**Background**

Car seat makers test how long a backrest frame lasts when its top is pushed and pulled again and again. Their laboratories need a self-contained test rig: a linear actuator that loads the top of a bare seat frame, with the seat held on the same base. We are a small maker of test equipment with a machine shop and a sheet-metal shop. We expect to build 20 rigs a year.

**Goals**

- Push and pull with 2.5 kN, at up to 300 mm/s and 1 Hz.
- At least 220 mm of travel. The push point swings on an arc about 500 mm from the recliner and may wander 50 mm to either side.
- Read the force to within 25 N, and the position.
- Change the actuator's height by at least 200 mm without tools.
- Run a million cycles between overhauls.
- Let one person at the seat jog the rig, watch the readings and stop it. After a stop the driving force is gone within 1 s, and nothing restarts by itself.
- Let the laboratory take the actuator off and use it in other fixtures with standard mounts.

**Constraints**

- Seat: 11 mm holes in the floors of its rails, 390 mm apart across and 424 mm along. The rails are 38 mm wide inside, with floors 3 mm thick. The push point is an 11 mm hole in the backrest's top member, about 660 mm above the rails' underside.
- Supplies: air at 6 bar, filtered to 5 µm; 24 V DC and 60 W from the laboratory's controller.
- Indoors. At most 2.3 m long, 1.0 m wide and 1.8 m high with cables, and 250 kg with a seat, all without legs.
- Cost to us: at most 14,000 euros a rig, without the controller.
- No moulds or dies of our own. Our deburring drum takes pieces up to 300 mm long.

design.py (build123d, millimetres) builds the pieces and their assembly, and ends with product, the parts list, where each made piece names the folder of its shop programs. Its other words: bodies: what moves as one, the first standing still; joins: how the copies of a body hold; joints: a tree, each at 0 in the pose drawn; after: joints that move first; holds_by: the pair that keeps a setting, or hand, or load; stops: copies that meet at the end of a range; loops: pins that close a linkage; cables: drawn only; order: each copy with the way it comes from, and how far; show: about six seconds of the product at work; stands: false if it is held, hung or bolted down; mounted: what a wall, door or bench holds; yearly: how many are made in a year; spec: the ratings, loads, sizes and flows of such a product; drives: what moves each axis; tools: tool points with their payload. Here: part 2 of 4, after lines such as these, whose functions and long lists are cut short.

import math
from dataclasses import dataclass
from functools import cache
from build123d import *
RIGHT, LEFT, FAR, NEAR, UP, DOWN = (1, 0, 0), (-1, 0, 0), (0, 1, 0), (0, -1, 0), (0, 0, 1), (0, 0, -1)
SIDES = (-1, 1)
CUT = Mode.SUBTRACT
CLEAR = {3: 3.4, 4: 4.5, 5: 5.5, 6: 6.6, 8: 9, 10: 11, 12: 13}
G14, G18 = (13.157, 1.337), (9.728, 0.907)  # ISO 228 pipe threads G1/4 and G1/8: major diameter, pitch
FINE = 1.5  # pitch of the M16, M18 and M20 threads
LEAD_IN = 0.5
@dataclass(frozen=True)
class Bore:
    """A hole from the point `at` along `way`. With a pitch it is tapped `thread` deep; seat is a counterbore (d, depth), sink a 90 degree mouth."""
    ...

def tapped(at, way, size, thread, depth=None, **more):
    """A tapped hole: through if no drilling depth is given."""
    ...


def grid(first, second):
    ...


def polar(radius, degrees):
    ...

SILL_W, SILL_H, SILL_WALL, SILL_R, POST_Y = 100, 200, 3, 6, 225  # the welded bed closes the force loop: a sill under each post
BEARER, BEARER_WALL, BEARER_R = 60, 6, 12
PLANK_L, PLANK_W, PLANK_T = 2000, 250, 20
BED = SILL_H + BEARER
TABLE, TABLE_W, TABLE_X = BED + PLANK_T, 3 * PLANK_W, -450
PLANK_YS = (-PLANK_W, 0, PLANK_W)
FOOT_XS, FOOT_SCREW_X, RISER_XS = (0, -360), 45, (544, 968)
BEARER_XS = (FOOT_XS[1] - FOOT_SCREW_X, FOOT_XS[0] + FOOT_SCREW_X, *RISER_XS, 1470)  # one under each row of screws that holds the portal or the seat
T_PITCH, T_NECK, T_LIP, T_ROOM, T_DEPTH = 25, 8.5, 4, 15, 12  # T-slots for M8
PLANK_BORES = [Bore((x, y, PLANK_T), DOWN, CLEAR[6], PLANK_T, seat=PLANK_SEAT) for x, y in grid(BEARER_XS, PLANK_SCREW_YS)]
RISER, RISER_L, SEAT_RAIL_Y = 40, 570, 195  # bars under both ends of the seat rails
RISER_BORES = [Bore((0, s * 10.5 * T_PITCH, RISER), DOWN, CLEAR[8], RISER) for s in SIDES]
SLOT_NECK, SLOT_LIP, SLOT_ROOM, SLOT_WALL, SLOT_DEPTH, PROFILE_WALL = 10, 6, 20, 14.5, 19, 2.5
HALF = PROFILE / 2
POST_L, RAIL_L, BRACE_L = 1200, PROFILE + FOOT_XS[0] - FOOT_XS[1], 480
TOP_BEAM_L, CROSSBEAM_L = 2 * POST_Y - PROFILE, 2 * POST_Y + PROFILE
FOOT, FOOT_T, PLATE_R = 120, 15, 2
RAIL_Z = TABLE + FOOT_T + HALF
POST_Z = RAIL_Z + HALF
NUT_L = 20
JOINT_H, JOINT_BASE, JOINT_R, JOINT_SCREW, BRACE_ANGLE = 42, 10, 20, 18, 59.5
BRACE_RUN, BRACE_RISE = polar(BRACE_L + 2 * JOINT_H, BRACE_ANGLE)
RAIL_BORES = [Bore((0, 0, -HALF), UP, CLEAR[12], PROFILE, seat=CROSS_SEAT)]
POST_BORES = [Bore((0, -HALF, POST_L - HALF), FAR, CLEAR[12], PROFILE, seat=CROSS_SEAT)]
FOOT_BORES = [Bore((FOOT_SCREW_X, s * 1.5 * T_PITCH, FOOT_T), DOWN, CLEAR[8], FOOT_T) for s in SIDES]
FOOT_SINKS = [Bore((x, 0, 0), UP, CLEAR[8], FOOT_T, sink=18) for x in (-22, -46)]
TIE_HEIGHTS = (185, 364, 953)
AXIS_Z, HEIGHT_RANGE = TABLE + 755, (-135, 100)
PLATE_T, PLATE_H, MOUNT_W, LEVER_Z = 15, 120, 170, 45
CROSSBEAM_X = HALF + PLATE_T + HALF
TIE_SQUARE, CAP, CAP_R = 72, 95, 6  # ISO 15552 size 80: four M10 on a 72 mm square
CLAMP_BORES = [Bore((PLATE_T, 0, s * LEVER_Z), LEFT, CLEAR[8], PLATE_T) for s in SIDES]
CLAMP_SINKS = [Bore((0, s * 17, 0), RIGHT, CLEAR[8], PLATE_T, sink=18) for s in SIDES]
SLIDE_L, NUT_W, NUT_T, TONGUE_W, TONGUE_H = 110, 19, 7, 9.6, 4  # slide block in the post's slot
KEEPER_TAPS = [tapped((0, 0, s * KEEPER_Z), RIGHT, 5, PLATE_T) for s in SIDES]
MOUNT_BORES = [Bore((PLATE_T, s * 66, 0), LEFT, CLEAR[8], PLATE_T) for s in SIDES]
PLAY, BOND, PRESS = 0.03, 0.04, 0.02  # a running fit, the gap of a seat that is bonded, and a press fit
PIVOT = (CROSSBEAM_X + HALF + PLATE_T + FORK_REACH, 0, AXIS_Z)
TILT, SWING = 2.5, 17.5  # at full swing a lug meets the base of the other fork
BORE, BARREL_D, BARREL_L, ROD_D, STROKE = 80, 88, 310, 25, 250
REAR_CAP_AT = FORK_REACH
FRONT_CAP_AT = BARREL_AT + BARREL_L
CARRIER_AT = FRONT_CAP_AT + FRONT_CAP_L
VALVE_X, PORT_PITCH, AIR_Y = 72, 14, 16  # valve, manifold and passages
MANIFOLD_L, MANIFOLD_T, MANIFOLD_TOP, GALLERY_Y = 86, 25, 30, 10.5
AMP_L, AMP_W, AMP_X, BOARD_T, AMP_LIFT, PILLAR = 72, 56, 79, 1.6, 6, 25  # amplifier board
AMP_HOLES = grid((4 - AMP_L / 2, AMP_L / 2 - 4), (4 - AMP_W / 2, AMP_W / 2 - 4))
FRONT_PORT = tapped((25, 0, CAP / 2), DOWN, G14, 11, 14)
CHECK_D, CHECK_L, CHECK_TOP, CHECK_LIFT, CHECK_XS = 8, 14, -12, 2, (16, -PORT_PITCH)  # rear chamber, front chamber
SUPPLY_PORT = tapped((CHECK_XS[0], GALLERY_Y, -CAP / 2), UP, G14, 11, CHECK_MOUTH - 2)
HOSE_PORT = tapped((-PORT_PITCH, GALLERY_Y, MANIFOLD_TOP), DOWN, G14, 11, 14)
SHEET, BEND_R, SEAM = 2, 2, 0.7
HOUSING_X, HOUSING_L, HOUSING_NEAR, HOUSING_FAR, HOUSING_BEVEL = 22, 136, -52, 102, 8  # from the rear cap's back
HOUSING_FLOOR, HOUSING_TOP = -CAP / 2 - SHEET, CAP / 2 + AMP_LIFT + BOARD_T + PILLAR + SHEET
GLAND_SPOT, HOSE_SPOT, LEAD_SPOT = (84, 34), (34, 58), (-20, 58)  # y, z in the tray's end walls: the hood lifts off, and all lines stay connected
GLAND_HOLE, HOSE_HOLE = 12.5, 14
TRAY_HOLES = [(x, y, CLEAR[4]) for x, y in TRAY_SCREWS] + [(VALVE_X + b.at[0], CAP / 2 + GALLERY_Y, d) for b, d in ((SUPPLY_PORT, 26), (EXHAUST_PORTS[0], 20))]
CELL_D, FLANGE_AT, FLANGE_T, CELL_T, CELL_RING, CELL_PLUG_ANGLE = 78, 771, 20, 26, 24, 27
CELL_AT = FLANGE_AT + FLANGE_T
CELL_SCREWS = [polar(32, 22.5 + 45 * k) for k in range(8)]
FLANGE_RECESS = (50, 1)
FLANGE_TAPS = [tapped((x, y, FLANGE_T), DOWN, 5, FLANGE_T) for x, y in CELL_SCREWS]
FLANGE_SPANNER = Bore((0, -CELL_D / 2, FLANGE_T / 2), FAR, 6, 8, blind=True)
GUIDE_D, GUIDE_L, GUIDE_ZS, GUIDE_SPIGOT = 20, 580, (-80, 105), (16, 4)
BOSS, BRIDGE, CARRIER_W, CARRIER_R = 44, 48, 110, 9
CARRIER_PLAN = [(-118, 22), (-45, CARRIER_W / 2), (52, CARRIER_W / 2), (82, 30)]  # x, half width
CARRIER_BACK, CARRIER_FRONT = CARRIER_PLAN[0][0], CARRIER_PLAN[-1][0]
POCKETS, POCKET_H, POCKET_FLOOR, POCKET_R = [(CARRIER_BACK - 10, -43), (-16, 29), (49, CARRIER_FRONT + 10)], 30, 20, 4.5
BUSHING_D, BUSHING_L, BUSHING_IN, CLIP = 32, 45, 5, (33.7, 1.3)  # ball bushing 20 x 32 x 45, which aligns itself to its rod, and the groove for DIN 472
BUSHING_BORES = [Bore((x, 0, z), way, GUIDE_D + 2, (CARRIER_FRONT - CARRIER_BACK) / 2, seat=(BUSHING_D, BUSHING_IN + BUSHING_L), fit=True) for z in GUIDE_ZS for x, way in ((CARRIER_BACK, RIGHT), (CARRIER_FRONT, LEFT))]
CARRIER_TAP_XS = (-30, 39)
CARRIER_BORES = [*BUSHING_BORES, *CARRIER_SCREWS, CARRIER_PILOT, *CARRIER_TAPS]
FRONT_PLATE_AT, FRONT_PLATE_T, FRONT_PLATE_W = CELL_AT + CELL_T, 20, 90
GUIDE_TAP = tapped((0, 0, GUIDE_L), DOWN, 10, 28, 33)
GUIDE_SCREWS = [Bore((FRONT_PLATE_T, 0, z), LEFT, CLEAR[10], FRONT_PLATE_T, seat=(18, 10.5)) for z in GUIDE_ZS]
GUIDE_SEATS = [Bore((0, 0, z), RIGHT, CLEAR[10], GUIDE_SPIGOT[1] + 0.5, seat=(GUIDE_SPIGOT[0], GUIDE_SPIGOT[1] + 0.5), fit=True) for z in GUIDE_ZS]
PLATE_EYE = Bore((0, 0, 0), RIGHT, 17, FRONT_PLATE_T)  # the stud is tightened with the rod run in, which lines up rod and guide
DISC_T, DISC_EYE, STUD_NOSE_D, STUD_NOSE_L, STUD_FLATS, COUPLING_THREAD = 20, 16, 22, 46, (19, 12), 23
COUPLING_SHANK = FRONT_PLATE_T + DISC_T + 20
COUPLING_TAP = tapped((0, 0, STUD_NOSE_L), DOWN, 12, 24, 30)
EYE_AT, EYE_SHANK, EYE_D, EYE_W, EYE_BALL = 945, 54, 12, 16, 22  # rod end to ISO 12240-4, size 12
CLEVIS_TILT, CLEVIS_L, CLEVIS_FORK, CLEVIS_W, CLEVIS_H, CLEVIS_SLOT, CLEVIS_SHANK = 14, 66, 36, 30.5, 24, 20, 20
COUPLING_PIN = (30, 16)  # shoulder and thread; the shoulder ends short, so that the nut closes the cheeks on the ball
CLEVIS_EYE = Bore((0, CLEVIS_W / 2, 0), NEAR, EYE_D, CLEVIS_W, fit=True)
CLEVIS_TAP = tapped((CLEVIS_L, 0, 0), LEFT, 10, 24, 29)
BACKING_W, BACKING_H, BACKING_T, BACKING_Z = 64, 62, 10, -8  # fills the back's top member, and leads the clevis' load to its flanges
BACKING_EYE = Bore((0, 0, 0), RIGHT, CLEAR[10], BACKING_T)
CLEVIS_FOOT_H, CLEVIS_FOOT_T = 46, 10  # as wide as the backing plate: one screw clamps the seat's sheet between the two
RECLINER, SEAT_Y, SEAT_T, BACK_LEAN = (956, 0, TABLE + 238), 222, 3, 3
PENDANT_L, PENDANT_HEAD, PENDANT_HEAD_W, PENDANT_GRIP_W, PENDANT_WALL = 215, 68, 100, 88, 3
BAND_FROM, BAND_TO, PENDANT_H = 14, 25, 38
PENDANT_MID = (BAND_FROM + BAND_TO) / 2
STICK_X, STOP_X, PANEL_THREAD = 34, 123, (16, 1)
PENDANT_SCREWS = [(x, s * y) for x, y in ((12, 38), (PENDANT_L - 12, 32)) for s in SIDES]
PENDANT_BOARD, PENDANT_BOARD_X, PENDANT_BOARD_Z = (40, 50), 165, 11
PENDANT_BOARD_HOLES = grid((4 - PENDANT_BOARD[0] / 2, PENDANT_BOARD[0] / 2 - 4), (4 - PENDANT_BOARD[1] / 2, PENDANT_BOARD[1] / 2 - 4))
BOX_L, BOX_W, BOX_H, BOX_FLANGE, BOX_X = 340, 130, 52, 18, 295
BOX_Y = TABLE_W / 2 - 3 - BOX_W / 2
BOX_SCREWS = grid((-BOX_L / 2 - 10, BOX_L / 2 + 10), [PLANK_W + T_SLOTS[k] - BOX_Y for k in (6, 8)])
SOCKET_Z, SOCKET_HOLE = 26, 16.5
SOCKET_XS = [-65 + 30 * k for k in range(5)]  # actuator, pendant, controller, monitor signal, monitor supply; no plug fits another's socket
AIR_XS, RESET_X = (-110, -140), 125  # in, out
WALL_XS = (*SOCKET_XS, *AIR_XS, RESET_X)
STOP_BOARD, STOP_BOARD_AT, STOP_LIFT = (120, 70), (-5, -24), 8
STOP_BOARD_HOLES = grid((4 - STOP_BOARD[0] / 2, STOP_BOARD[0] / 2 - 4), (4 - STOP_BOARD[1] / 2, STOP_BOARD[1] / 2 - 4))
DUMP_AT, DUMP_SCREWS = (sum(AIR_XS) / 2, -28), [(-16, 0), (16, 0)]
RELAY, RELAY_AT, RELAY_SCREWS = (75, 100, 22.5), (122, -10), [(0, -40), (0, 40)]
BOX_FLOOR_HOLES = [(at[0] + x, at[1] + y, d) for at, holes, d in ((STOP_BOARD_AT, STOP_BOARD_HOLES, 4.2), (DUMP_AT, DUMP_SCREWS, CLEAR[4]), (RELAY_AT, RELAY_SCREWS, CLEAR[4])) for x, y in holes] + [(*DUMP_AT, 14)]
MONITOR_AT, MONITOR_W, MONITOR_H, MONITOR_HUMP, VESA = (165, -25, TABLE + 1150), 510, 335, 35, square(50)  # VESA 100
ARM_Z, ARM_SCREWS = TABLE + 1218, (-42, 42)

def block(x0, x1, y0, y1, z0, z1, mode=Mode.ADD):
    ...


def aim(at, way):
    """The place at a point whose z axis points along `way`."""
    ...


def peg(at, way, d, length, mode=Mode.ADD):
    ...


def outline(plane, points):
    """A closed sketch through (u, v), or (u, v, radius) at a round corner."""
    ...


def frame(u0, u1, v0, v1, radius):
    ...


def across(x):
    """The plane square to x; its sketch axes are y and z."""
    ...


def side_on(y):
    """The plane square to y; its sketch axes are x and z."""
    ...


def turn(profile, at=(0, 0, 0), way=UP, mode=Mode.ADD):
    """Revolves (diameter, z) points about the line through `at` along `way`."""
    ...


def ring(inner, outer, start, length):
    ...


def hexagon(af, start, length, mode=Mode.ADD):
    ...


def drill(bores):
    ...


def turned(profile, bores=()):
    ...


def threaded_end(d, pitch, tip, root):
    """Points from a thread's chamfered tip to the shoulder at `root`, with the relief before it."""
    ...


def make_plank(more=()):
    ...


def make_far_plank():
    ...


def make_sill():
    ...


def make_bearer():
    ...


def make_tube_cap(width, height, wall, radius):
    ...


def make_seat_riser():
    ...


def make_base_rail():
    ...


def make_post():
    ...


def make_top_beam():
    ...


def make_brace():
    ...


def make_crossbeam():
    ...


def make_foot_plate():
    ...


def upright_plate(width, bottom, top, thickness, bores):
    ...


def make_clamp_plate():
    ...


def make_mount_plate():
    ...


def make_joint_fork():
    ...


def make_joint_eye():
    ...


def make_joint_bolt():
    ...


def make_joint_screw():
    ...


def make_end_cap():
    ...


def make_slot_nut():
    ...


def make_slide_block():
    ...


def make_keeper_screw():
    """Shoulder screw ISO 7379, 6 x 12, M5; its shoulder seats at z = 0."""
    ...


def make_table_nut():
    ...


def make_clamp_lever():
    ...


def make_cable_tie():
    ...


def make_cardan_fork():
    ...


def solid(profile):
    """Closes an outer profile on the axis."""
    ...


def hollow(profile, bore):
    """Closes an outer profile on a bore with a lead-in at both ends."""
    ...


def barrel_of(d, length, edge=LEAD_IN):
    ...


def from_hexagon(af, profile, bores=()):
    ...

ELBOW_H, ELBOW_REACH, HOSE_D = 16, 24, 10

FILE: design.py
def make_elbow():
    """Push-in elbow G1/4 for a 10 mm hose, which leaves along +x."""
    with BuildPart() as elbow:
        turn(solid([(G14[0], -8), (G14[0], 0), (15, 0), (15, ELBOW_H + 8, 4), (4, ELBOW_H + 8)]))
        hexagon(17, 0, 5)
        peg((0, 0, ELBOW_H), RIGHT, 17, ELBOW_REACH)
        peg((0, 0, -8), UP, 8, ELBOW_H + 12, CUT)
        peg((0, 0, ELBOW_H), RIGHT, 7.5, ELBOW_REACH, CUT)
        peg((ELBOW_REACH, 0, ELBOW_H), LEFT, HOSE_D, 14, CUT)
    return elbow.part


def make_silencer():
    with BuildPart() as silencer:
        turn(solid([(G18[0], -6), (G18[0], 0), (11, 0), (11, 6), (8, 7)]))
        hexagon(13, 0, 4)
        peg((0, 0, -6), UP, 6, 11, CUT)
    return silencer.part


def make_port_plug():
    with BuildPart() as plug:
        turn(solid([(G18[0] - 1, -5), (G18[0], -4.5), (G18[0], 0)]))
        hexagon(5, -3, 3, CUT)
    return plug.part


def bent(plane, points, length):
    """A strip of sheet that follows its outer face through `points`, turning left at each bend."""
    path = [Vector(*p) for p in points]
    inward = [Vector(-(b - a).Y, (b - a).X).normalized() for a, b in zip(path, path[1:])]
    mitres = [inward[0], *((a + b) / (1 + a.dot(b)) for a, b in zip(inward, inward[1:])), inward[-1]]
    inner = [p + m * SHEET for p, m in zip(path, mitres)]
    rounded = lambda line, radius: [(p.X, p.Y, radius) if 0 < k < len(line) - 1 else (p.X, p.Y) for k, p in enumerate(line)]
    extrude(outline(plane, rounded(path, BEND_R + SHEET) + rounded(inner, BEND_R)[::-1]), length, dir=plane.z_dir)


HOUSING_END, BEND_RELIEF = HOUSING_X + HOUSING_L, SHEET + BEND_R + 1
BEVEL_TOP = HOUSING_TOP - SHEET - BEND_R
BEVEL_FOOT, BEVEL_RUN = BEVEL_TOP - HOUSING_BEVEL, HOUSING_BEVEL + BEND_R - SEAM
CAP_NOTCH, BARREL_NOTCH = CAP / 2 + 1, BARREL_D / 2 + 1
TRAY_NEAR, TRAY_FAR, TRAY_REAR_TOP = HOUSING_NEAR + SHEET + SEAM, HOUSING_FAR - SHEET - SEAM, CAP_NOTCH - SEAM
TRAY_PATH = [(HOUSING_X, TRAY_REAR_TOP), (HOUSING_X, HOUSING_FLOOR), (HOUSING_END, HOUSING_FLOOR), (HOUSING_END, BEVEL_FOOT), (HOUSING_END - BEVEL_RUN, BEVEL_FOOT + BEVEL_RUN)]
HOOD_PATH = [(HOUSING_FAR, HOUSING_FLOOR), (HOUSING_FAR, HOUSING_TOP), (HOUSING_NEAR, HOUSING_TOP), (HOUSING_NEAR, HOUSING_FLOOR)]
FLAP_NEAR, FLAP_FAR = HOUSING_NEAR + BEND_RELIEF + SHEET, HOUSING_FAR - BEND_RELIEF - SHEET


def make_housing_tray():
    """Floor and end walls; it slides over the cylinder from the far side."""
    with BuildPart() as tray:
        bent(side_on(TRAY_FAR), TRAY_PATH, TRAY_FAR - TRAY_NEAR)
        block(HOUSING_X, HOUSING_X + BEND_RELIEF, TRAY_NEAR, CAP_NOTCH, HOUSING_FLOOR, CAP_NOTCH, CUT)
        notch = [(TRAY_NEAR, HOUSING_FLOOR), (BARREL_NOTCH, HOUSING_FLOOR), (BARREL_NOTCH, BARREL_NOTCH, 4), (TRAY_NEAR, BARREL_NOTCH)]
        extrude(outline(across(HOUSING_END), notch), BEND_RELIEF, dir=LEFT, mode=CUT)
        drill([Bore((x, y, HOUSING_FLOOR), UP, d, SHEET) for x, y, d in TRAY_HOLES])
        drill([Bore((HOUSING_X, *GLAND_SPOT), RIGHT, GLAND_HOLE, SHEET), Bore((HOUSING_END, *HOSE_SPOT), LEFT, HOSE_HOLE, SHEET), Bore((HOUSING_END, *LEAD_SPOT), LEFT, GLAND_HOLE, SHEET)])
    return tray.part


def make_housing_hood():
    """Top and sides, with a flap that comes down to the rear cap."""
    with BuildPart() as hood:
        bent(across(HOUSING_X), HOOD_PATH, HOUSING_L)
        bevel = [(HOUSING_END, HOUSING_TOP), (HOUSING_END - HOUSING_BEVEL, HOUSING_TOP), (HOUSING_END - HOUSING_BEVEL, BEVEL_TOP), (HOUSING_END, BEVEL_FOOT)]
        extrude(outline(side_on(HOUSING_NEAR), bevel), HOUSING_FAR - HOUSING_NEAR, dir=FAR, mode=CUT)
        block(HOUSING_X, HOUSING_X + BEND_RELIEF, FLAP_NEAR - SHEET, FLAP_FAR + SHEET, HOUSING_TOP - SHEET, HOUSING_TOP, CUT)
        bent(side_on(FLAP_FAR), [(HOUSING_X + 2 * BEND_RELIEF, HOUSING_TOP), (HOUSING_X, HOUSING_TOP), (HOUSING_X, CAP_NOTCH)], FLAP_FAR - FLAP_NEAR)
        drill([Bore((AMP_X + x, y, HOUSING_TOP), DOWN, CLEAR[3], SHEET) for x, y in AMP_HOLES])
    return hood.part


def board(length, width, holes):
    with BuildPart() as laminate:
        with BuildSketch():
            Rectangle(length, width)
            with Locations(*holes):
                Circle(1.6, mode=CUT)
        extrude(amount=BOARD_T)
    return laminate.part


def make_amplifier_board():
    return board(AMP_L, AMP_W, AMP_HOLES)


# ================================================================ guide and force path
def make_guide_carrier():
    low, high = GUIDE_ZS[0] - BOSS / 2, GUIDE_ZS[1] + BOSS / 2
    floor, roof = low + BOSS, high - BOSS
    with BuildPart() as carrier:
        plan = CARRIER_PLAN + [(x, -y) for x, y in reversed(CARRIER_PLAN)]
        extrude(outline(Plane.XY.offset(low), plan), high - low, dir=UP)
        for face, end in ((0, CARRIER_BACK), (BRIDGE, CARRIER_FRONT)):
            gap = [(face, floor, CARRIER_R), (end, floor), (end, roof), (face, roof, CARRIER_R)]
            extrude(outline(side_on(0), gap), CARRIER_W, both=True, mode=CUT)
        for (x0, x1), z in grid(POCKETS, GUIDE_ZS):
            for s in SIDES:
                extrude(outline(side_on(s * POCKET_FLOOR), frame(x0, x1, z - POCKET_H / 2, z + POCKET_H / 2, POCKET_R)), CARRIER_W, dir=(0, s, 0), mode=CUT)
        drill(CARRIER_BORES)
        for b in BUSHING_BORES:
            turn(ring(GUIDE_D, CLIP[0], BUSHING_IN - CLIP[1], CLIP[1]), b.at, b.way, CUT)
    return carrier.part


def make_ball_bushing():
    return turned(hollow(barrel_of(BUSHING_D, BUSHING_L), GUIDE_D + 0.04))


def make_circlip():
    with BuildPart() as clip:
        turn(ring(27, CLIP[0], 0, 1.2))
        block(0, 20, -3, 3, 0, 2, CUT)
    return clip.part


CLIP_T, CLIP_EYE = 2, (13, 3)  # holds the cell's lead on the carrier's far side


def make_lead_clip():
    with BuildPart() as clip:
        block(-7, 7, -7, CLIP_EYE[0], 0, CLIP_T)
        peg((-7, *CLIP_EYE), RIGHT, 6, 14)
        peg((-7, *CLIP_EYE), RIGHT, 4, 14, CUT)
        peg((0, 0, 0), UP, 8.4, CLIP_T, CUT)
    return clip.part


GUIDE_PROFILE = [(GUIDE_D - 2, 0), (GUIDE_D, 1), (GUIDE_D, GUIDE_L - GUIDE_SPIGOT[1]), (GUIDE_SPIGOT[0] - PLAY, GUIDE_L - GUIDE_SPIGOT[1]), (GUIDE_SPIGOT[0] - PLAY, GUIDE_L - LEAD_IN), (GUIDE_SPIGOT[0] - 1, GUIDE_L)]


def make_guide_rod():
    return turned(solid(GUIDE_PROFILE), [GUIDE_TAP])


def make_front_plate():
    return upright_plate(FRONT_PLATE_W, GUIDE_ZS[0] - BOSS / 2, GUIDE_ZS[1] + BOSS / 2, FRONT_PLATE_T, [*GUIDE_SCREWS, *GUIDE_SEATS, PLATE_EYE])


FLANGE_TAP = tapped((0, 0, FLANGE_T), DOWN, (16, FINE), FLANGE_T, seat=FLANGE_RECESS)


def make_cell_flange():
    return turned(solid(barrel_of(CELL_D, FLANGE_T, 1)), [FLANGE_TAP, *FLANGE_TAPS, FLANGE_SPANNER])


CELL_SOCKET = CELL_D / 2 + 12


def make_load_cell():
    """Pancake cell: the ring is screwed to the flange, the hub carries the front plate; its socket points along +x."""
    with BuildPart() as cell:
        turn([(16, 0), (CELL_D - 1, 0), (CELL_D, 0.5), (CELL_D, CELL_RING - 0.5), (CELL_D - 1, CELL_RING), (52, CELL_RING), (52, CELL_RING - 4), (30, CELL_RING - 4), (30, CELL_T), (16, CELL_T)])
        block(CELL_D / 2 - 2, CELL_SOCKET, -11, 11, 1, CELL_RING - 1)
        peg((CELL_SOCKET, 0, CELL_RING / 2), RIGHT, 12, 9)
        drill([Bore((x, y, CELL_RING), DOWN, CLEAR[5], CELL_RING, seat=(9.5, 5.5)) for x, y in CELL_SCREWS])
    return cell.part


def make_clamp_disc():
    return turned(hollow(barrel_of(CELL_D, DISC_T, 1), DISC_EYE))


COUPLING_PROFILE = [*threaded_end(16, FINE, -COUPLING_SHANK, COUPLING_THREAD + 3 - COUPLING_SHANK), (16 - PLAY, COUPLING_THREAD + 3 - COUPLING_SHANK), (16 - PLAY, 0), (STUD_NOSE_D, 0), (STUD_NOSE_D, STUD_NOSE_L - LEAD_IN), (STUD_NOSE_D - 1, STUD_NOSE_L)]


def make_coupling_stud():
    with BuildPart() as stud:
        turn(solid(COUPLING_PROFILE))
        for s in SIDES:
            block(s * STUD_FLATS[0] / 2, s * STUD_NOSE_D, -STUD_NOSE_D, STUD_NOSE_D, STUD_NOSE_L - STUD_FLATS[1], STUD_NOSE_L, CUT)
        drill([COUPLING_TAP])
    return stud.part


def make_rod_end():
    """Its ball lies at the origin, its shank points to -x."""
    with BuildPart() as eye:
        peg((0, -6, 0), FAR, 32, 12)
        fillet(eye.edges().filter_by(GeomType.CIRCLE), 2)
        peg((-13, 0, 0), LEFT, EYE_D, EYE_SHANK - 13)
        Sphere(EYE_BALL / 2 + 0.02, rotation=(90, 0, 0), mode=CUT)
    return eye.part


def make_rod_end_ball():
    with BuildPart() as ball:
        Sphere(EYE_BALL / 2, rotation=(90, 0, 0))
        peg((0, -EYE_W / 2, 0), FAR, EYE_D + 3, EYE_W)
        block(-EYE_BALL, EYE_BALL, -EYE_W / 2, EYE_W / 2, -EYE_BALL, EYE_BALL, Mode.INTERSECT)
        peg((0, -EYE_W, 0), FAR, EYE_D, 2 * EYE_W, CUT)
    return ball.part


def make_seat_clevis():
    with BuildPart() as clevis:
        with BuildSketch(Plane.XZ):
            Circle(CLEVIS_H / 2)
            Rectangle(CLEVIS_FORK, CLEVIS_H, align=(Align.MIN, Align.CENTER))
        extrude(amount=CLEVIS_W / 2, both=True)
        peg((CLEVIS_FORK, 0, 0), RIGHT, CLEVIS_SHANK, CLEVIS_L - CLEVIS_FORK)
        block(CLEVIS_L - CLEVIS_FOOT_T, CLEVIS_L, -BACKING_W / 2, BACKING_W / 2, -CLEVIS_FOOT_H / 2, CLEVIS_FOOT_H / 2)
        block(-CLEVIS_H, CLEVIS_SLOT, -EYE_W / 2 - 0.05, EYE_W / 2 + 0.05, -CLEVIS_H, CLEVIS_H, CUT)
        drill([CLEVIS_EYE, CLEVIS_TAP])
    return clevis.part


def make_backing_plate():
    return upright_plate(BACKING_W, BACKING_Z - BACKING_H / 2, BACKING_Z + BACKING_H / 2, BACKING_T, [BACKING_EYE])


def make_coupling_pin():
    """Shoulder screw ISO 7379, 12 x 30, M10."""
    with BuildPart() as pin:
        turn(solid([(10, -sum(COUPLING_PIN)), (10, -COUPLING_PIN[0]), (EYE_D - PLAY, -COUPLING_PIN[0]), (EYE_D - PLAY, 0), (18, 0), (18, 8), (16, 9)]))
        hexagon(6, 4, 5, CUT)
    return pin.part


# ================================================================ the specimen: a car seat frame, about its recliner axis
CUSHION_SIDE = [(-478, -100, 10), (-478, -62, 14), (-434, -48, 60), (-290, -41), (-144, -37, 90), (-95, -42, 30), (-52, -80, 20), (-70, -112, 20), (-144, -119), (-247, -121, 90), (-310, -110, 90), (-440, -112, 40)]
CUSHION_HOLLOW = [(-474, -98), (-474, -66), (-434, -52), (-290, -45), (-144, -41), (-97, -46), (-59, -81), (-74, -108), (-144, -115), (-247, -117), (-310, -106), (-440, -108)]
CUSHION_PAN = [(-481, -98), (-481, -60, 16), (-434, -45, 60), (-362, -41, 8), (-350, -54, 8), (-332, -54), (-332, -57), (-352, -57), (-364, -45), (-434, -49), (-476, -63), (-476, -98)]
PAN_RIB = [(-474, -60), (-468, -53.5), (-434, -43, 60), (-416, -44.5), (-434, -47)]
CUSHION_REAR = [(-92, -46), (-92, -43), (-80, -43, 14), (-56, -80), (-59, -82), (-82, -46)]
RECLINER_ARM = [(0, 20), (38, -14), (30, -48, 30), (19, -74, 30), (-10, -100, 40), (-43, -116, 40), (-150, -118, 40), (-180, -114, 14), (-180, -88, 14), (-145, -66), (-62, -22, 30), (-38, 8)]
BACK_SIDE = [(-40, 0), (-50, 74, 150), (-52, 120, 150), (-42, 166, 150), (-24, 210, 150), (27, 272, 300), (66, 312, 200), (95, 356, 200), (117, 402), (154, 498, 8), (204, 498, 8), (182, 422), (130, 280), (80, 138), (57, 72), (40, 10), (25, -32, 20), (-25, -32, 20)]
BACK_HOLLOW = [(-36, 30), (-46, 76), (-47, 120), (-37, 165), (-20, 207), (30, 269), (69, 309), (99, 354), (121, 401), (157, 494), (199, 494), (178, 423), (126, 281), (76, 139), (53, 73), (41, 30)]
BACK_PANEL = [(-34, 52, 8), (-38, 120, 60), (-12, 202, 60), (76, 304, 90), (108, 354, 90), (164, 488, 4), (188, 488, 4), (116, 283), (44, 74, 8), (20, 50, 8)]
BACK_WINDOWS = [
    [(58, 272, 12), (84, 266, 12), (91, 238, 12), (74, 198, 20), (46, 172, 18), (14, 192, 18), (26, 234, 30)],
    [(169, 476, 2), (182, 474, 2), (171, 441, 2), (158, 443, 2)],
    [(134, 398, 3), (153, 414, 3), (150, 392, 3)],
]
BACK_HOLES = [(82, 271, 7), (13, 209, 11), (61, 181, 11), (134, 375, 14), (-2, 63, 9), (154, 430, 7)]
BACK_DENT = [(-26, 132, 10), (44, 118, 10), (32, 70, 16), (1, 56, 20), (-32, 78, 16)]
SEAT_FLOOR = TABLE + RISER - RECLINER[2]
SEAT_BORES = [Bore((x - RECLINER[0], s * SEAT_RAIL_Y, SEAT_FLOOR), UP, CLEAR[10], SEAT_T) for x, s in grid(RISER_XS, SIDES)]


def make_seat_base():
    with BuildPart() as base:
        # pressed side member
        extrude(outline(side_on(-SEAT_Y - 3), CUSHION_SIDE), 34, dir=FAR)
        fillet(base.faces().sort_by(Axis.Y)[0].edges(), 5)
        extrude(outline(side_on(-SEAT_Y), CUSHION_HOLLOW), 34, dir=FAR, mode=CUT)
        # recliner arm with its rib, boss and disc
        extrude(outline(side_on(-SEAT_Y - 7), RECLINER_ARM), 5, dir=FAR)
        extrude(outline(side_on(-SEAT_Y - 7), [(-146, -82, 4), (-62, -36, 4), (-56, -52, 4), (-140, -92, 4)]), 3, dir=NEAR)
        extrude(outline(side_on(-SEAT_Y - 7), [(-144, -112), (-104, -92, 60), (-62, -110), (-65, -114), (-104, -98, 56), (-141, -116)]), 2, dir=NEAR)
        turn([(0, -2), (84, -2), (84, 7), (74, 7), (72, 5), (54, 5), (50, 9), (40, 9), (38, 7), (22, 7), (20, 11), (8, 11), (8, 6), (0, 6)], (0, -SEAT_Y - 4, 0), NEAR)
        peg((0, -SEAT_Y - 2, 0), FAR, 20, 8)
        for x, z, d in ((-162, -101, 28), (-44, -94, 30), (-41, -40, 22)):
            turn([(0, 0), (d, 0), (d - 4, 4), (d - 12, 4), (d - 14, 2), (0, 2)], (x, -SEAT_Y - 7, z), NEAR)
        drill([Bore((x, -SEAT_Y - 7, z), FAR, d, 7) for x, z, d in ((-22, -52, 6), (-9, -63, 7), (5, -53, 5), (-41, -40, 6), (-77, -83, 8), (-211, -100, 7))])
        # slide rails, with the links and the lock that stand on them
        y = -SEAT_RAIL_Y
        block(-432, 32, y - 22, y + 22, SEAT_FLOOR, SEAT_FLOOR + 34)
        block(-432, 32, y - 19, y + 19, SEAT_FLOOR + SEAT_T, SEAT_FLOOR + 34, CUT)
        block(-392, -14, y - 19, y + 19, SEAT_FLOOR + 20, SEAT_FLOOR + 44)
        block(-392, -14, y - 16, y + 16, SEAT_FLOOR + 20, SEAT_FLOOR + 41, CUT)
        for link in ([(-432, -168), (-432, -108), (-352, -108), (-340, -124, 8), (-362, -146, 8), (-362, -168)], [(-122, -168), (-108, -116), (-58, -104), (-50, -168)]):
            extrude(outline(side_on(y - 22), link), SEAT_T, dir=FAR)
        block(-260, -192, y - 16, y + 12, SEAT_FLOOR + 43, SEAT_FLOOR + 68)
        block(-346, -300, y - 14, y + 6, SEAT_FLOOR + 43, SEAT_FLOOR + 64)
        # inner wall of the pressing, with its top flange and lower lip; it sweeps round into the rear member
        inner = lambda inset: [(-335, inset - 191), (-92 - inset, inset - 191, 70 - inset), (-92 - inset, 0)]
        extrude(outline(Plane.XY.offset(-98), inner(0) + inner(-SEAT_T)[::-1]), 54, dir=UP)
        extrude(outline(Plane.XY.offset(-98), inner(10) + inner(-1)[::-1]), SEAT_T, dir=UP)
        extrude(outline(Plane.XY.offset(-46), inner(0) + [(-88, 0), (-88, -200), (-335, -200)]), SEAT_T, dir=UP)
        # ribs and studs of the front pan
        extrude(outline(side_on(-74), PAN_RIB), 8, dir=FAR)
        turn(solid([(30, -3), (30, 0), (24, 2), (14, 2), (13, 7), (7, 7), (7, 13)]), (-403, -115, -43))
        mirror(about=Plane.XZ)
        # front pan, rear member with its windows, and release bar
        extrude(outline(side_on(0), CUSHION_PAN), SEAT_Y - 8, both=True)
        drill([Bore((-342, y, -54), DOWN, 12, SEAT_T) for y in (-130, -45, 45, 130)])
        extrude(outline(side_on(0), CUSHION_REAR), SEAT_Y - 22, both=True)
        for y in (-85, 0, 85):
            extrude(outline(across(-94), frame(y - 14, y + 14, -70, -52, 5)), 40, dir=RIGHT, mode=CUT)
        bar = [(-380, 173, -156), (-492, 173, -158), (-548, 165, -112)]
        with BuildLine() as path:
            FilletPolyline(*[(x, -y, z) for x, y, z in bar], *reversed(bar), radius=24)
        with BuildSketch(Plane(origin=path.line @ 0, z_dir=path.line % 0)):
            Circle(5)
        sweep()
        drill(SEAT_BORES)
    return base.part


def make_seat_back():
    face = Plane(origin=(0, -SEAT_Y, 0), x_dir=RIGHT, z_dir=Vector(NEAR).rotate(Axis.X, -BACK_LEAN))
    inward = -face.z_dir
    top = Plane(Pos(*RECLINER).inverse() * CLEVIS * Pos(CLEVIS_L, 0, 0))
    bow = lambda x: [(x - 44, -192), (x - 10, -110, 250), (x, -45, 150), (x, 45, 150), (x - 10, 110, 250), (x - 44, 192)]
    with BuildPart() as back:
        # pressed side member: a channel with a sunk panel, a dent and windows
        extrude(outline(face, BACK_SIDE), 24, dir=inward)
        fillet(back.faces().sort_by(Axis(face.origin, face.z_dir))[-1].edges(), 5)
        extrude(outline(face.offset(-7), BACK_HOLLOW), 30, dir=inward, mode=CUT)
        extrude(outline(face, BACK_PANEL), 4, dir=inward, mode=CUT)
        extrude(outline(face.offset(-4), BACK_DENT), 1.5, dir=inward, mode=CUT)
        extrude(outline(face.offset(-4), [(-18, 164, 2), (66, 140, 2), (63, 131, 2), (-21, 155, 2)]), 3, dir=face.z_dir)
        for window in BACK_WINDOWS:
            extrude(outline(face, window), 8, dir=inward, mode=CUT)
        for u, v, d in BACK_HOLES:
            peg(face.from_local_coords((u, v)), inward, d, 8, CUT)
        peg((0, -SEAT_Y - 1.9, 0), FAR, 60, 20)
        peg((0, -SEAT_Y - 2, 0), FAR, 20.1, 9, CUT)
        mirror(about=Plane.XZ)
        # top member, bowed to the rear; lower member; recliner tube
        extrude(outline(top.offset(-44), bow(0) + bow(24)[::-1]), 72, dir=top.z_dir)
        extrude(outline(top.offset(-41), bow(SEAT_T) + bow(30)[::-1]), 66, dir=top.z_dir, mode=CUT)
        extrude(outline(top.offset(-41), bow(-2) + bow(1)[::-1]), 5, dir=top.z_dir)
        for y, d in ((0, CLEAR[10]), (-100, 16), (100, 16)):
            peg(top.from_local_coords((-20, y, -10 if y else 0)), top.x_dir, d, 30, CUT)
        lower = [(36, 14), (46, 34), (42, 50), (50, 72), (58, 80), (66, 108), (63, 109), (55, 82), (47, 74), (39, 50), (43, 34), (33, 15)]
        extrude(outline(side_on(0), lower), SEAT_Y - 20, both=True)
        for y in (-122, -60, 60, 122):
            extrude(outline(across(36), frame(y - 4, y + 4, 42, 58, 3)), 16, dir=RIGHT, mode=CUT)
        peg((0, 22 - SEAT_Y, 0), FAR, 28, 2 * SEAT_Y - 44)
        # the far side member has three more holes
        drill([Bore((x, SEAT_Y, z), NEAR, d, 14) for x, z, d in ((22, 88, 32), (5, 57, 10), (-7, 102, 9))])
    return back.part


# ================================================================ pendant
def pendant_plan(z, inset):
    head, grip, radius = PENDANT_HEAD_W / 2 - inset, PENDANT_GRIP_W / 2 - inset, max(7 - inset, 1)
    half = [(inset, head, radius), (PENDANT_HEAD, head, 10), (PENDANT_HEAD + 10, grip, 10), (PENDANT_L - inset, grip, radius)]
    return outline(Plane.XY.offset(z), [(x, -y, r) for x, y, r in half] + half[::-1])


def pendant_shell(rim, floor, way):
    with BuildPart() as shell:
        extrude(pendant_plan(rim, 0), abs(floor - rim), dir=way)
        chamfer(shell.faces().sort_by(Axis((0, 0, 0), way))[-1].edges(), 1.5)
        extrude(pendant_plan(rim, PENDANT_WALL), abs(floor - rim) - PENDANT_WALL, dir=way, mode=CUT)
        peg((PENDANT_L, 0, PENDANT_MID), LEFT, 20.6, PENDANT_WALL + 1, CUT)
        for x, y in PENDANT_SCREWS:
            peg((x, y, PENDANT_MID), way, 9.5, abs(floor - PENDANT_MID) - 1)
    return shell.part


PENDANT_SCREW_SEAT = PENDANT_MID - 4


def make_pendant_bottom():
    with BuildPart() as bottom:
        add(pendant_shell(BAND_FROM, 0, DOWN))
        drill([Bore((x, y, 0), UP, 3.3, PENDANT_MID, seat=(6.4, PENDANT_SCREW_SEAT)) for x, y in PENDANT_SCREWS])
        for x, y in PENDANT_BOARD_HOLES:
            peg((PENDANT_BOARD_X + x, y, PENDANT_BOARD_Z), DOWN, 7, PENDANT_BOARD_Z - 1)
            peg((PENDANT_BOARD_X + x, y, PENDANT_BOARD_Z), DOWN, 2.3, PENDANT_BOARD_Z - 2, CUT)
    return bottom.part


def make_pendant_top():
    with BuildPart() as top:
        add(pendant_shell(BAND_TO, PENDANT_H, UP))
        extrude(outline(Plane.XY.offset(PENDANT_H), frame(PENDANT_HEAD + 14, PENDANT_L - 8, -37, 37, 3)), 0.5, dir=DOWN, mode=CUT)  # seat of the legend foil
        drill([Bore((x, y, PENDANT_MID), UP, 2.3, 12) for x, y in PENDANT_SCREWS])
        drill([Bore((x, 0, PENDANT_H), DOWN, PANEL_THREAD[0] + 0.5, PENDANT_WALL) for x in (STICK_X, STOP_X)])
    return top.part


def make_pendant_band():
    with BuildPart() as band:
        extrude(pendant_plan(BAND_FROM, 0), BAND_TO - BAND_FROM)
        extrude(pendant_plan(BAND_FROM - 3, PENDANT_WALL + 0.3), BAND_TO - BAND_FROM + 6)
        extrude(pendant_plan(0, PENDANT_WALL + 2), PENDANT_H, mode=CUT)
        peg((PENDANT_L, 0, PENDANT_MID), LEFT, 20, PENDANT_WALL)
        peg((PENDANT_L - PENDANT_WALL, 0, PENDANT_MID), LEFT, 24, 3, CUT)
        peg((PENDANT_L, 0, PENDANT_MID), LEFT, GLAND_HOLE, PENDANT_WALL, CUT)
    return band.part


def make_pendant_board():
    return board(*PENDANT_BOARD, PENDANT_BOARD_HOLES)


def make_jog_stick():
    folds = [p for k in range(4) for p in ((23 - k, 2 + 6 * k), (23 - k, 4 + 6 * k), (16, 6 + 6 * k))]
    return turned(solid([(PANEL_THREAD[0], -14), (PANEL_THREAD[0], 0), (24, 0), *folds, (11, 28), (15, 33), (15, 42), (10, 46)]))


def make_stop_button():
    return turned(solid([(PANEL_THREAD[0], -14), (PANEL_THREAD[0], 0), (19, 0), (19, 2), (14, 2), (14, 3), (18, 3), (18, 6), (13, 8)]))


# ================================================================ connector box
BOX_PATH = [(-BOX_W / 2, BOX_H - SEAM), (-BOX_W / 2, 0), (BOX_W / 2, 0), (BOX_W / 2, BOX_H - SEAM)]

def make_connector_box():
    with BuildPart() as box:
        bent(across(BEND_RELIEF - BOX_L / 2), BOX_PATH, BOX_L - 2 * BEND_RELIEF)
        x, big = BOX_L / 2, BEND_R + SHEET
        end = [(x + BOX_FLANGE, BOX_H - SHEET), (x, BOX_H - SHEET, BEND_R), (x, 0, big), (0, 0), (0, SHEET), (x - SHEET, SHEET, BEND_R), (x - SHEET, BOX_H, big), (x + BOX_FLANGE, BOX_H)]
        for s in SIDES:
            extrude(outline(side_on(0), [(s * u, *rest) for u, *rest in end]), BOX_W / 2 - BEND_RELIEF, both=True)
        drill([Bore((x, BOX_W / 2, SOCKET_Z), NEAR, SOCKET_HOLE, SHEET) for x in WALL_XS])
        drill([Bore((x, y, 0), UP, d, SHEET) for x, y, d in BOX_FLOOR_HOLES] + [Bore((x, y, BOX_H), DOWN, CLEAR[5], SHEET) for x, y in BOX_SCREWS])
    return box.part


def make_stop_board():
    return board(*STOP_BOARD, STOP_BOARD_HOLES)


DUMP_TAPS = [tapped((x, y, 0), UP, 4, 8, 10) for x, y in DUMP_SCREWS]


def make_dump_valve():
    with BuildPart() as valve:
        block(-26, 26, -22, 22, 0, 36)
        block(26, 48, -4, 20, 4, 32)
        for x in AIR_XS:
            turn(ring(HOSE_D, 17, 0, 10), (x - DUMP_AT[0], 22, SOCKET_Z - SHEET), FAR)
        drill([*DUMP_TAPS, Bore((0, 0, 0), UP, 12, 12)])
    return valve.part


RELAY_TAPS = [tapped((x, y, 0), UP, 4, 8, 10) for x, y in RELAY_SCREWS]


def make_safety_relay():
    """It lies on its side; its terminals look toward -x."""
    length, width, height = RELAY
    with BuildPart() as relay:
        block(-length / 2, length / 2, -width / 2, width / 2, 0, height)
        for s in SIDES:
            block(-length / 2, 14 - length / 2, s * (width / 2 - 16), s * width / 2, 0, height, CUT)
        drill(RELAY_TAPS)
    return relay.part


def make_reset_button():
    return turned(solid([(PANEL_THREAD[0], -14), (PANEL_THREAD[0], 0), (20, 0), (20, 4), (14, 4), (14, 5)]))


def make_socket():
    """Keyed M12 panel socket on an M16 x 1.5 neck."""
    with BuildPart() as socket:
        turn(solid([(16, -12), (16, 0), (12, 0), (12, 13)]))
        hexagon(19, 0, 4)
    return socket.part


def make_controller_socket():
    """Keyed push-pull socket, where the controller's cable plugs in."""
    with BuildPart() as socket:
        turn([(0, -12), (16, -12), (16, 0), (20, 0), (20, 3), (13, 3), (13, -6), (0, -6)])
        block(-1, 1, 5, 7, -6, 3)
    return socket.part


PLUG_L = 40


def make_plug():
    return turned([(0, 9), (12, 9), (12, 0), (15, 0), (15, 12), (13, 12), (14.5, 16), (14.5, 28), (9, PLUG_L), (0, PLUG_L)])


def make_bulkhead():
    with BuildPart() as union:
        turn([(8, -4), (HOSE_D, -4), (HOSE_D, -14), (16, -14), (16, 16), (HOSE_D, 16), (HOSE_D, 4), (8, 4)])
        hexagon(19, 0, 4)
        peg((0, 0, 0), UP, 8, 4, CUT)
    return union.part


# ================================================================ monitor
MONITOR_TAPS = [tapped((0, y, z), LEFT, 4, 9, 11) for y, z in VESA]
MONITOR_PLUGS = [(-15, -100, -128), (-15, 90, -128)]


def make_monitor():
    """Its VESA face lies at x = 0; the screen looks toward -x."""
    with BuildPart() as monitor:
        extrude(outline(across(-MONITOR_HUMP), frame(-MONITOR_W / 2, MONITOR_W / 2, -MONITOR_H / 2, MONITOR_H / 2, 6)), 18, dir=LEFT)
        extrude(outline(across(-MONITOR_HUMP - 18), frame(14 - MONITOR_W / 2, MONITOR_W / 2 - 14, 20 - MONITOR_H / 2, MONITOR_H / 2 - 14, 1)), 1.5, dir=RIGHT, mode=CUT)
        with BuildSketch(across(-MONITOR_HUMP)):
            with Locations((0, 12)):
                RectangleRounded(400, 216, 10)
        with BuildSketch(across(0)):
            with Locations((0, 8)):
                RectangleRounded(344, 190, 10)
        loft()
        # louvres beside and below the mounting pad and in the flanks, a grip above the pad, and the bay of the plugs
        with BuildSketch(across(0)):
            with Locations((-114, 8), (114, 8)):
                with GridLocations(0, 6, 1, 30):
                    Rectangle(100, 3)
            with Locations((0, -70)):
                with GridLocations(0, 6, 1, 4):
                    Rectangle(128, 3)
        extrude(amount=-2, mode=CUT)
        for s, z in grid(SIDES, range(0, 30, 6)):
            extrude(outline(Plane.XY.offset(z), [(-8, s * 176), (-8, s * 200), (-28, s * 200), (-28, s * 192)]), 3, dir=UP, mode=CUT)
        extrude(outline(across(0), frame(-58, 58, 66, 84, 2)), 10, dir=LEFT, mode=CUT)
        extrude(outline(across(-MONITOR_HUMP), frame(-150, 150, -146, -98, 4)), 8, dir=LEFT, mode=CUT)
        for x, y, z in MONITOR_PLUGS:
            block(x - 7, x + 7, y - 18, y + 18, z, z + 44)
        drill(MONITOR_TAPS)
    return monitor.part


def make_monitor_arm():
    """Its foot lies on the post at x = 0, its head on the monitor."""
    hx, hy, hz = HALF - MONITOR_AT[0], POST_Y - MONITOR_AT[1], MONITOR_AT[2] - ARM_Z
    knee = (-92, 110)
    with BuildPart() as arm:
        block(-6, 0, -24, 24, -55, 55)
        block(-26, -6, -14, 14, -24, 24)
        for a, b, z, height in (((-24, 0), knee, -22, 44), (knee, (hx + 34, hy), hz - 20, -hz - 2)):
            with BuildSketch(Plane.XY.offset(z)):
                SlotCenterPoint(((a[0] + b[0]) / 2, (a[1] + b[1]) / 2), b, 26)
            extrude(amount=height if z > hz else 44)
        peg((*knee, hz - 20), UP, 24, 44 - hz)
        block(hx, hx + 30, hy - 14, hy + 14, hz - 18, hz + 18)
        extrude(outline(across(hx), frame(hy - 58, hy + 58, hz - 58, hz + 58, 8)), 3)
        drill([Bore((0, 0, z), LEFT, CLEAR[8], 6) for z in ARM_SCREWS] + [Bore((hx, hy + y, hz + z), RIGHT, CLEAR[4], 3) for y, z in VESA])
    return arm.part


# ================================================================ standard parts
HEADS = {3: (5.5, 2.5), 4: (7, 3), 5: (8.5, 4), 6: (10, 5), 8: (13, 6), 10: (16, 8), 12: (18, 10)}  # head diameter, key
BUTTON_HEADS = {3: 5.7, 4: 7.6, 6: 10.5}


@cache
def cap_screw(d, length):
    head, key = HEADS[d]
    with BuildPart() as screw:
        turn(solid([(d - 1, -length), (d, 0.5 - length), (d, 0), (head, 0), (head, 0.9 * d), (head - 0.2 * d, d)]))
        hexagon(key, 0.45 * d, d, CUT)
    return screw.part


@cache
def button_screw(d, length):
    head = BUTTON_HEADS[d]
    with BuildPart() as screw:
        turn(solid([(d - 0.8, -length), (d, 0.4 - length), (d, 0), (head, 0), (head, 0.1 * d), (0.8 * head, 0.38 * d), (0.8 * d, 0.55 * d)]))
        hexagon(0.62 * d, 0.15 * d, d, CUT)
    return screw.part


@cache
def sunk_screw(d, length):
    with BuildPart() as screw:
        turn(solid([(0.85 * d, -length), (d, 0.075 * d - length), (d, -0.62 * d), (2.24 * d, 0)]))
        hexagon(0.625 * d, -0.44 * d, d, CUT)
    return screw.part


@cache
def set_screw(d, length):
    with BuildPart() as screw:
        turn(solid([(d - 1.2, -length), (d, 0.6 - length), (d, 0)]))
        hexagon(d / 2, -0.6 * d, d, CUT)
    return screw.part


@cache
def tapping_screw(length):
    return turned(solid([(0.6, -length), (2.9, 2.3 - length), (2.9, 0), (5.5, 0), (5.5, 1.4), (3.6, 2.4)]))


@cache
def nut(d, af, height):
    return from_hexagon(af, [(af, 0), (1.2 * af, 0.06 * af), (1.2 * af, height - 0.06 * af), (af, height)], [Bore((0, 0, 0), UP, d, height)])


@cache
def lock_nut():
    with BuildPart() as nyloc:
        add(nut(10, 16, 8.4))
        turn([(10, 8.4), (15, 8.4), (12.8, 11.4), (10, 11.4)])
    return nyloc.part


@cache
def sleeve(inner, outer, length):
    return turned(ring(inner, outer, 0, length))


@cache
def o_ring(bore, cord):
    with BuildPart() as seal:
        Torus((bore + cord) / 2, cord / 2)
    return seal.part


@cache
def spacer(length):
    """Hexagon spacer M3, male and female."""
    with BuildPart() as post:
        hexagon(5.5, 0, length)
        peg((0, 0, 0), DOWN, 3, 6)
        peg((0, 0, length), DOWN, 3, min(length - 1, 8), CUT)
    return post.part


@cache
def grommet(cable, hole):
    return turned([(cable, -1.5), (hole + 4, -1.5), (hole + 4, 0), (hole, 0), (hole, SHEET), (hole + 4, SHEET), (hole + 4, SHEET + 1.5), (cable, SHEET + 1.5)])


@cache
def gland():
    with BuildPart() as body:
        turn(solid([(12, -8), (12, 5.5), (16.7, 5.5), (16.7, 16), (15.9, 17), (12, 22)]))
        hexagon(15, 0, 3.5)
        peg((0, 0, -8), UP, 6.5, 30, CUT)
    return body.part


# ================================================================ places
def mouths(places, bores, lift=0):
    """Where the screws of these holes bear, z pointing out of the hole."""
    return [place * aim(Vector(b.at) + Vector(b.way) * (b.seat[1] - lift), -Vector(b.way)) for place in places for b in bores]


def in_slot(screws, depth, along):
    """The nuts of these screws, `depth` below their heads, lying along the slot."""
    planes = [Plane(s) for s in screws]
    return [Plane(origin=p.origin - p.z_dir * depth, x_dir=along, z_dir=p.z_dir).location for p in planes]


def lowered(places, depth):
    return [place * Pos(0, 0, -depth) for place in places]


def on_lugs(fork, distance):
    """On both sides of a cardan fork, z pointing outward."""
    return [fork * Plane(origin=(0, s * distance, 0), x_dir=RIGHT, z_dir=(0, s, 0)).location for s in SIDES]


def on_axis(u, y=0, z=0):
    return ACTUATOR * Pos(u, y, z)


def along(u, y=0, z=0, way=1):
    """On the actuator, with the piece's z axis along the stroke."""
    return on_axis(u, y, z) * Rot(0, 90 * way, 0)


ACTUATOR = Pos(*PIVOT) * Rot(0, TILT, 0)
FORWARD, UPWARD = Plane(ACTUATOR).x_dir, Plane(ACTUATOR).z_dir
EYE = on_axis(EYE_AT).position
CLEVIS = Pos(EYE) * Rot(0, CLEVIS_TILT, 0)
BACKING = CLEVIS * Pos(CLEVIS_L + SEAT_T, 0, 0)
SEAT = Pos(*RECLINER)

SILL_CAPS = [Plane(origin=(x, s * POST_Y, SILL_H / 2), x_dir=FAR, z_dir=way).location for x, way in ((TABLE_X, LEFT), (TABLE_X + PLANK_L, RIGHT)) for s in SIDES]
BEARER_CAPS = [aim((x, s * TABLE_W / 2, SILL_H + BEARER / 2), (0, s, 0)) for s, x in grid(SIDES, BEARER_XS)]
PLANKS = [Pos(0, y, BED) for y in PLANK_YS]
RISERS = [Pos(x, 0, TABLE) for x in RISER_XS]
RAIL_CLAMPS = [Pos(x, s * SEAT_RAIL_Y, TABLE + RISER + SEAT_T) for x, s in grid(RISER_XS, SIDES)]
RAILS = [Pos(0, s * POST_Y, RAIL_Z) for s in SIDES]
POSTS = [Pos(0, s * POST_Y, POST_Z) * Rot(0, 0, 90 + 90 * s) for s in SIDES]
FEET = [Pos(x, s * POST_Y, TABLE) * Rot(0, 0, turn_by) for x, turn_by in zip(FOOT_XS, (0, 180)) for s in SIDES]
LOW_PIVOTS = [Pos(-HALF - JOINT_H - BRACE_RUN, s * POST_Y, POST_Z + JOINT_H) for s in SIDES]
HIGH_PIVOTS = [Pos(BRACE_RUN, 0, BRACE_RISE) * p for p in LOW_PIVOTS]
BRACES = [p * Rot(0, 90 - BRACE_ANGLE, 0) * Pos(0, 0, JOINT_H) for p in LOW_PIVOTS]
RAIL_FORKS = lowered(LOW_PIVOTS, JOINT_H)
POST_EYES = lowered([p * Rot(0, -90, 0) for p in HIGH_PIVOTS], JOINT_H)
BRACE_EYES = [p * Rot(0, 180, 0) for p in BRACES]
BRACE_FORKS = [p * Pos(0, 0, BRACE_L) for p in BRACES]
JOINT_FEET = [Bore((s * JOINT_SCREW, 0, JOINT_BASE), DOWN, CLEAR[8], JOINT_BASE) for s in SIDES]
RAIL_JOINT_SCREWS, POST_JOINT_SCREWS = mouths(RAIL_FORKS, JOINT_FEET), mouths(POST_EYES, JOINT_FEET)
END_CAPS = [aim((x, s * POST_Y, RAIL_Z), way) for x, way in ((HALF, RIGHT), (HALF - RAIL_L, LEFT)) for s in SIDES]
END_CAPS += [Pos(0, s * POST_Y, POST_Z + POST_L) for s in SIDES] + [aim((CROSSBEAM_X, s * CROSSBEAM_L / 2, AXIS_Z), (0, s, 0)) for s in SIDES]
TABLE_SCREWS, RISER_SCREWS, FOOT_SCREWS = mouths(FEET, FOOT_BORES), mouths(RISERS, RISER_BORES), mouths(FEET, FOOT_SINKS, -0.04)

CLAMP_PLATES = [Pos(HALF, s * POST_Y, AXIS_Z) for s in SIDES]
MOUNT_PLATE = Pos(CROSSBEAM_X + HALF, 0, AXIS_Z)
CLAMP_SCREWS, MOUNT_SCREWS = mouths(CLAMP_PLATES, CLAMP_SINKS, -0.04), mouths([MOUNT_PLATE], MOUNT_BORES, 1.6)
LEVERS = [Plane(origin=p.position, x_dir=(0, *polar(1, angle)), z_dir=RIGHT).location for p, angle in zip(mouths(CLAMP_PLATES, CLAMP_BORES), (185, 125, 185, 125))]
STOP_ZS = [AXIS_Z + end + s * (SLIDE_L + NUT_L) / 2 for end, s in zip(HEIGHT_RANGE, SIDES)]  # stops in the posts' slots
STOP_SCREWS = [aim((HALF - SLOT_DEPTH + 16, s * POST_Y, z), RIGHT) for z in STOP_ZS for s in SIDES]

FORKS = [Pos(*PIVOT), ACTUATOR * Rot(90, 0, 0) * Rot(0, 0, 180)]
REAR_CAP, CARRIER, FRONT_CAP = on_axis(REAR_CAP_AT), on_axis(CARRIER_AT), on_axis(FRONT_CAP_AT)
MANIFOLD = REAR_CAP * Pos(VALVE_X, CAP / 2, 0)
VALVE = MANIFOLD * Pos(0, MANIFOLD_T, 0)
CHECKS = [MANIFOLD * Pos(x, GALLERY_Y, CHECK_TOP - CHECK_L) for x in CHECK_XS]
AMP = REAR_CAP * Pos(AMP_X, 0, CAP / 2 + AMP_LIFT)
ELBOWS = [
    MANIFOLD * Pos(*SUPPLY_PORT.at) * Rot(0, 180, 0),
    MANIFOLD * Pos(*HOSE_PORT.at),
    FRONT_CAP * Pos(*FRONT_PORT.at) * Rot(0, 0, 180),
]
CELL = on_axis(CELL_AT) * Rot(CELL_PLUG_ANGLE, 0, 0) * Rot(0, 90, 0) * Rot(0, 0, 180)
CELL_PLUG = CELL * aim((CELL_SOCKET, 0, CELL_RING / 2), RIGHT)
TRAY_GLAND, LEAD_GLAND = REAR_CAP * aim((HOUSING_X, *GLAND_SPOT), LEFT), REAR_CAP * aim((HOUSING_END, *LEAD_SPOT), RIGHT)
LEAD_CLIP = CARRIER * Plane(origin=(CARRIER_TAP_XS[0], CARRIER_W / 2, GUIDE_ZS[1]), x_dir=RIGHT, z_dir=FAR).location

PENDANT = Pos(67, 22, TABLE) * Rot(0, 0, -19)
PENDANT_GLAND = PENDANT * aim((PENDANT_L, 0, PENDANT_MID), RIGHT)
PENDANT_PCB = PENDANT * Pos(PENDANT_BOARD_X, 0, PENDANT_BOARD_Z)
BOX = Pos(BOX_X, BOX_Y, BED - BOX_H)
STOP_PCB = BOX * Pos(*STOP_BOARD_AT, STOP_LIFT)
DUMP, SAFETY_RELAY = BOX * Pos(*DUMP_AT, SHEET), BOX * Pos(*RELAY_AT, SHEET)
RESET = BOX * aim((RESET_X, BOX_W / 2, SOCKET_Z), FAR)
SOCKETS, BULKHEADS = ([BOX * aim((x, BOX_W / 2, SOCKET_Z), FAR) for x in xs] for xs in (SOCKET_XS, AIR_XS))
ACTUATOR_PLUG, PENDANT_PLUG, PICTURE_PLUG, MONITOR_PLUG = lowered(SOCKETS[:2] + SOCKETS[3:], -4)
MONITOR, ARM = Pos(*MONITOR_AT) * Rot(0, 0, 180), Pos(HALF, POST_Y, ARM_Z) * Rot(0, 0, 180)  # on the seat side of the post, the screen toward the seat
ARM_BOLTS = [ARM * aim((-6, 0, z), LEFT) for z in ARM_SCREWS]


def copies(piece, places):
    return [place * piece for place in places]


if __name__ == "__main__":
    slot_nut, table_nut, end_cap, plug, socket, elbow = make_slot_nut(), make_table_nut(), make_end_cap(), make_plug(), make_socket(), make_elbow()
    assembly = Compound(children=[
        *copies(make_sill(), [Pos(0, s * POST_Y, 0) for s in SIDES]),  # Sill
        *copies(make_bearer(), [Pos(x, 0, SILL_H) for x in BEARER_XS]),  # Bearer
        *copies(make_tube_cap(SILL_W, SILL_H, SILL_WALL, SILL_R), SILL_CAPS),  # Sill cap
        *copies(make_tube_cap(BEARER, BEARER, BEARER_WALL, BEARER_R), BEARER_CAPS),  # Bearer cap
        *copies(make_plank(), PLANKS[:2]),  # Plank
        PLANKS[2] * make_far_plank(),  # Far plank-1
        *copies(button_screw(6, 12), mouths(PLANKS, PLANK_BORES)),  # Plank screw
        *copies(make_seat_riser(), RISERS),  # Seat riser
        *copies(cap_screw(8, 50), RISER_SCREWS),  # Riser screw
        *copies(table_nut, in_slot(TABLE_SCREWS, FOOT_T + T_LIP, RIGHT) + in_slot(RISER_SCREWS, RISER + T_LIP, RIGHT)),  # Table nut
        *copies(make_foot_plate(), FEET),  # Foot plate
        *copies(cap_screw(8, 25), TABLE_SCREWS),  # Table screw
        *copies(sunk_screw(8, 30), FOOT_SCREWS),  # Foot screw
        *copies(slot_nut, in_slot(FOOT_SCREWS, FOOT_T + SLOT_LIP - 0.04, RIGHT)),  # Foot nut
        *copies(make_base_rail(), RAILS),  # Base rail
        *copies(make_post(), POSTS),  # Post
        Pos(0, 0, POST_Z + POST_L - HALF) * make_top_beam(),  # Top beam-1
        *copies(cap_screw(12, 65), mouths(RAILS, RAIL_BORES) + mouths(POSTS, POST_BORES)),  # Core screw
        *copies(end_cap, END_CAPS[:6]),  # End cap
        *copies(make_brace(), BRACES),  # Brace
        *copies(make_joint_fork(), RAIL_FORKS + BRACE_FORKS),  # Joint fork
        *copies(make_joint_eye(), POST_EYES + BRACE_EYES),  # Joint eye
        *copies(cap_screw(12, 35), lowered(BRACE_EYES + BRACE_FORKS, -JOINT_BASE)),  # Brace screw
        *copies(cap_screw(8, 25), RAIL_JOINT_SCREWS + POST_JOINT_SCREWS),  # Joint foot screw
        *copies(slot_nut, in_slot(RAIL_JOINT_SCREWS, JOINT_BASE + SLOT_LIP, RIGHT) + in_slot(POST_JOINT_SCREWS, JOINT_BASE + SLOT_LIP, UP)),  # Joint nut
        *copies(make_joint_bolt(), [p * aim((0, -HALF, 0), NEAR) for p in LOW_PIVOTS + HIGH_PIVOTS]),  # Joint bolt
        *copies(make_joint_screw(), [p * aim((0, HALF, 0), FAR) for p in LOW_PIVOTS + HIGH_PIVOTS]),  # Joint screw
        *copies(slot_nut, in_slot(STOP_SCREWS, 16 - SLOT_DEPTH + SLOT_LIP, UP)),  # Height stop
        *copies(set_screw(8, 16), STOP_SCREWS),  # Stop screw
        *copies(make_cable_tie(), [Pos(0, POST_Y, TABLE + z) for z in TIE_HEIGHTS]),  # Cable tie

        Pos(CROSSBEAM_X, 0, AXIS_Z) * make_crossbeam(),  # Crossbeam-1
        *copies(end_cap, END_CAPS[6:]),  # Beam cap
        *copies(make_clamp_plate(), CLAMP_PLATES),  # Clamp plate
        *copies(sunk_screw(8, 30), CLAMP_SCREWS),  # Clamp plate screw
        *copies(slot_nut, in_slot(CLAMP_SCREWS, PLATE_T + SLOT_LIP - 0.04, FAR) + in_slot(MOUNT_SCREWS, 1.6 + PLATE_T + SLOT_LIP, FAR)),  # Beam nut
        *copies(make_clamp_lever(), LEVERS),  # Clamp lever
        *copies(make_slide_block(), in_slot([aim(p.position, RIGHT) for p in CLAMP_PLATES], SLOT_LIP, UP)),  # Slide block
        *copies(make_keeper_screw(), mouths(CLAMP_PLATES, KEEPER_TAPS)),  # Keeper screw
        MOUNT_PLATE * make_mount_plate(),  # Mount plate-1
        *copies(cap_screw(8, 30), MOUNT_SCREWS),  # Mount screw
        *copies(sleeve(8.4, 16, 1.6), lowered(MOUNT_SCREWS, 1.6)),  # Mount washer
        *copies(make_cardan_fork(), FORKS),  # Cardan fork
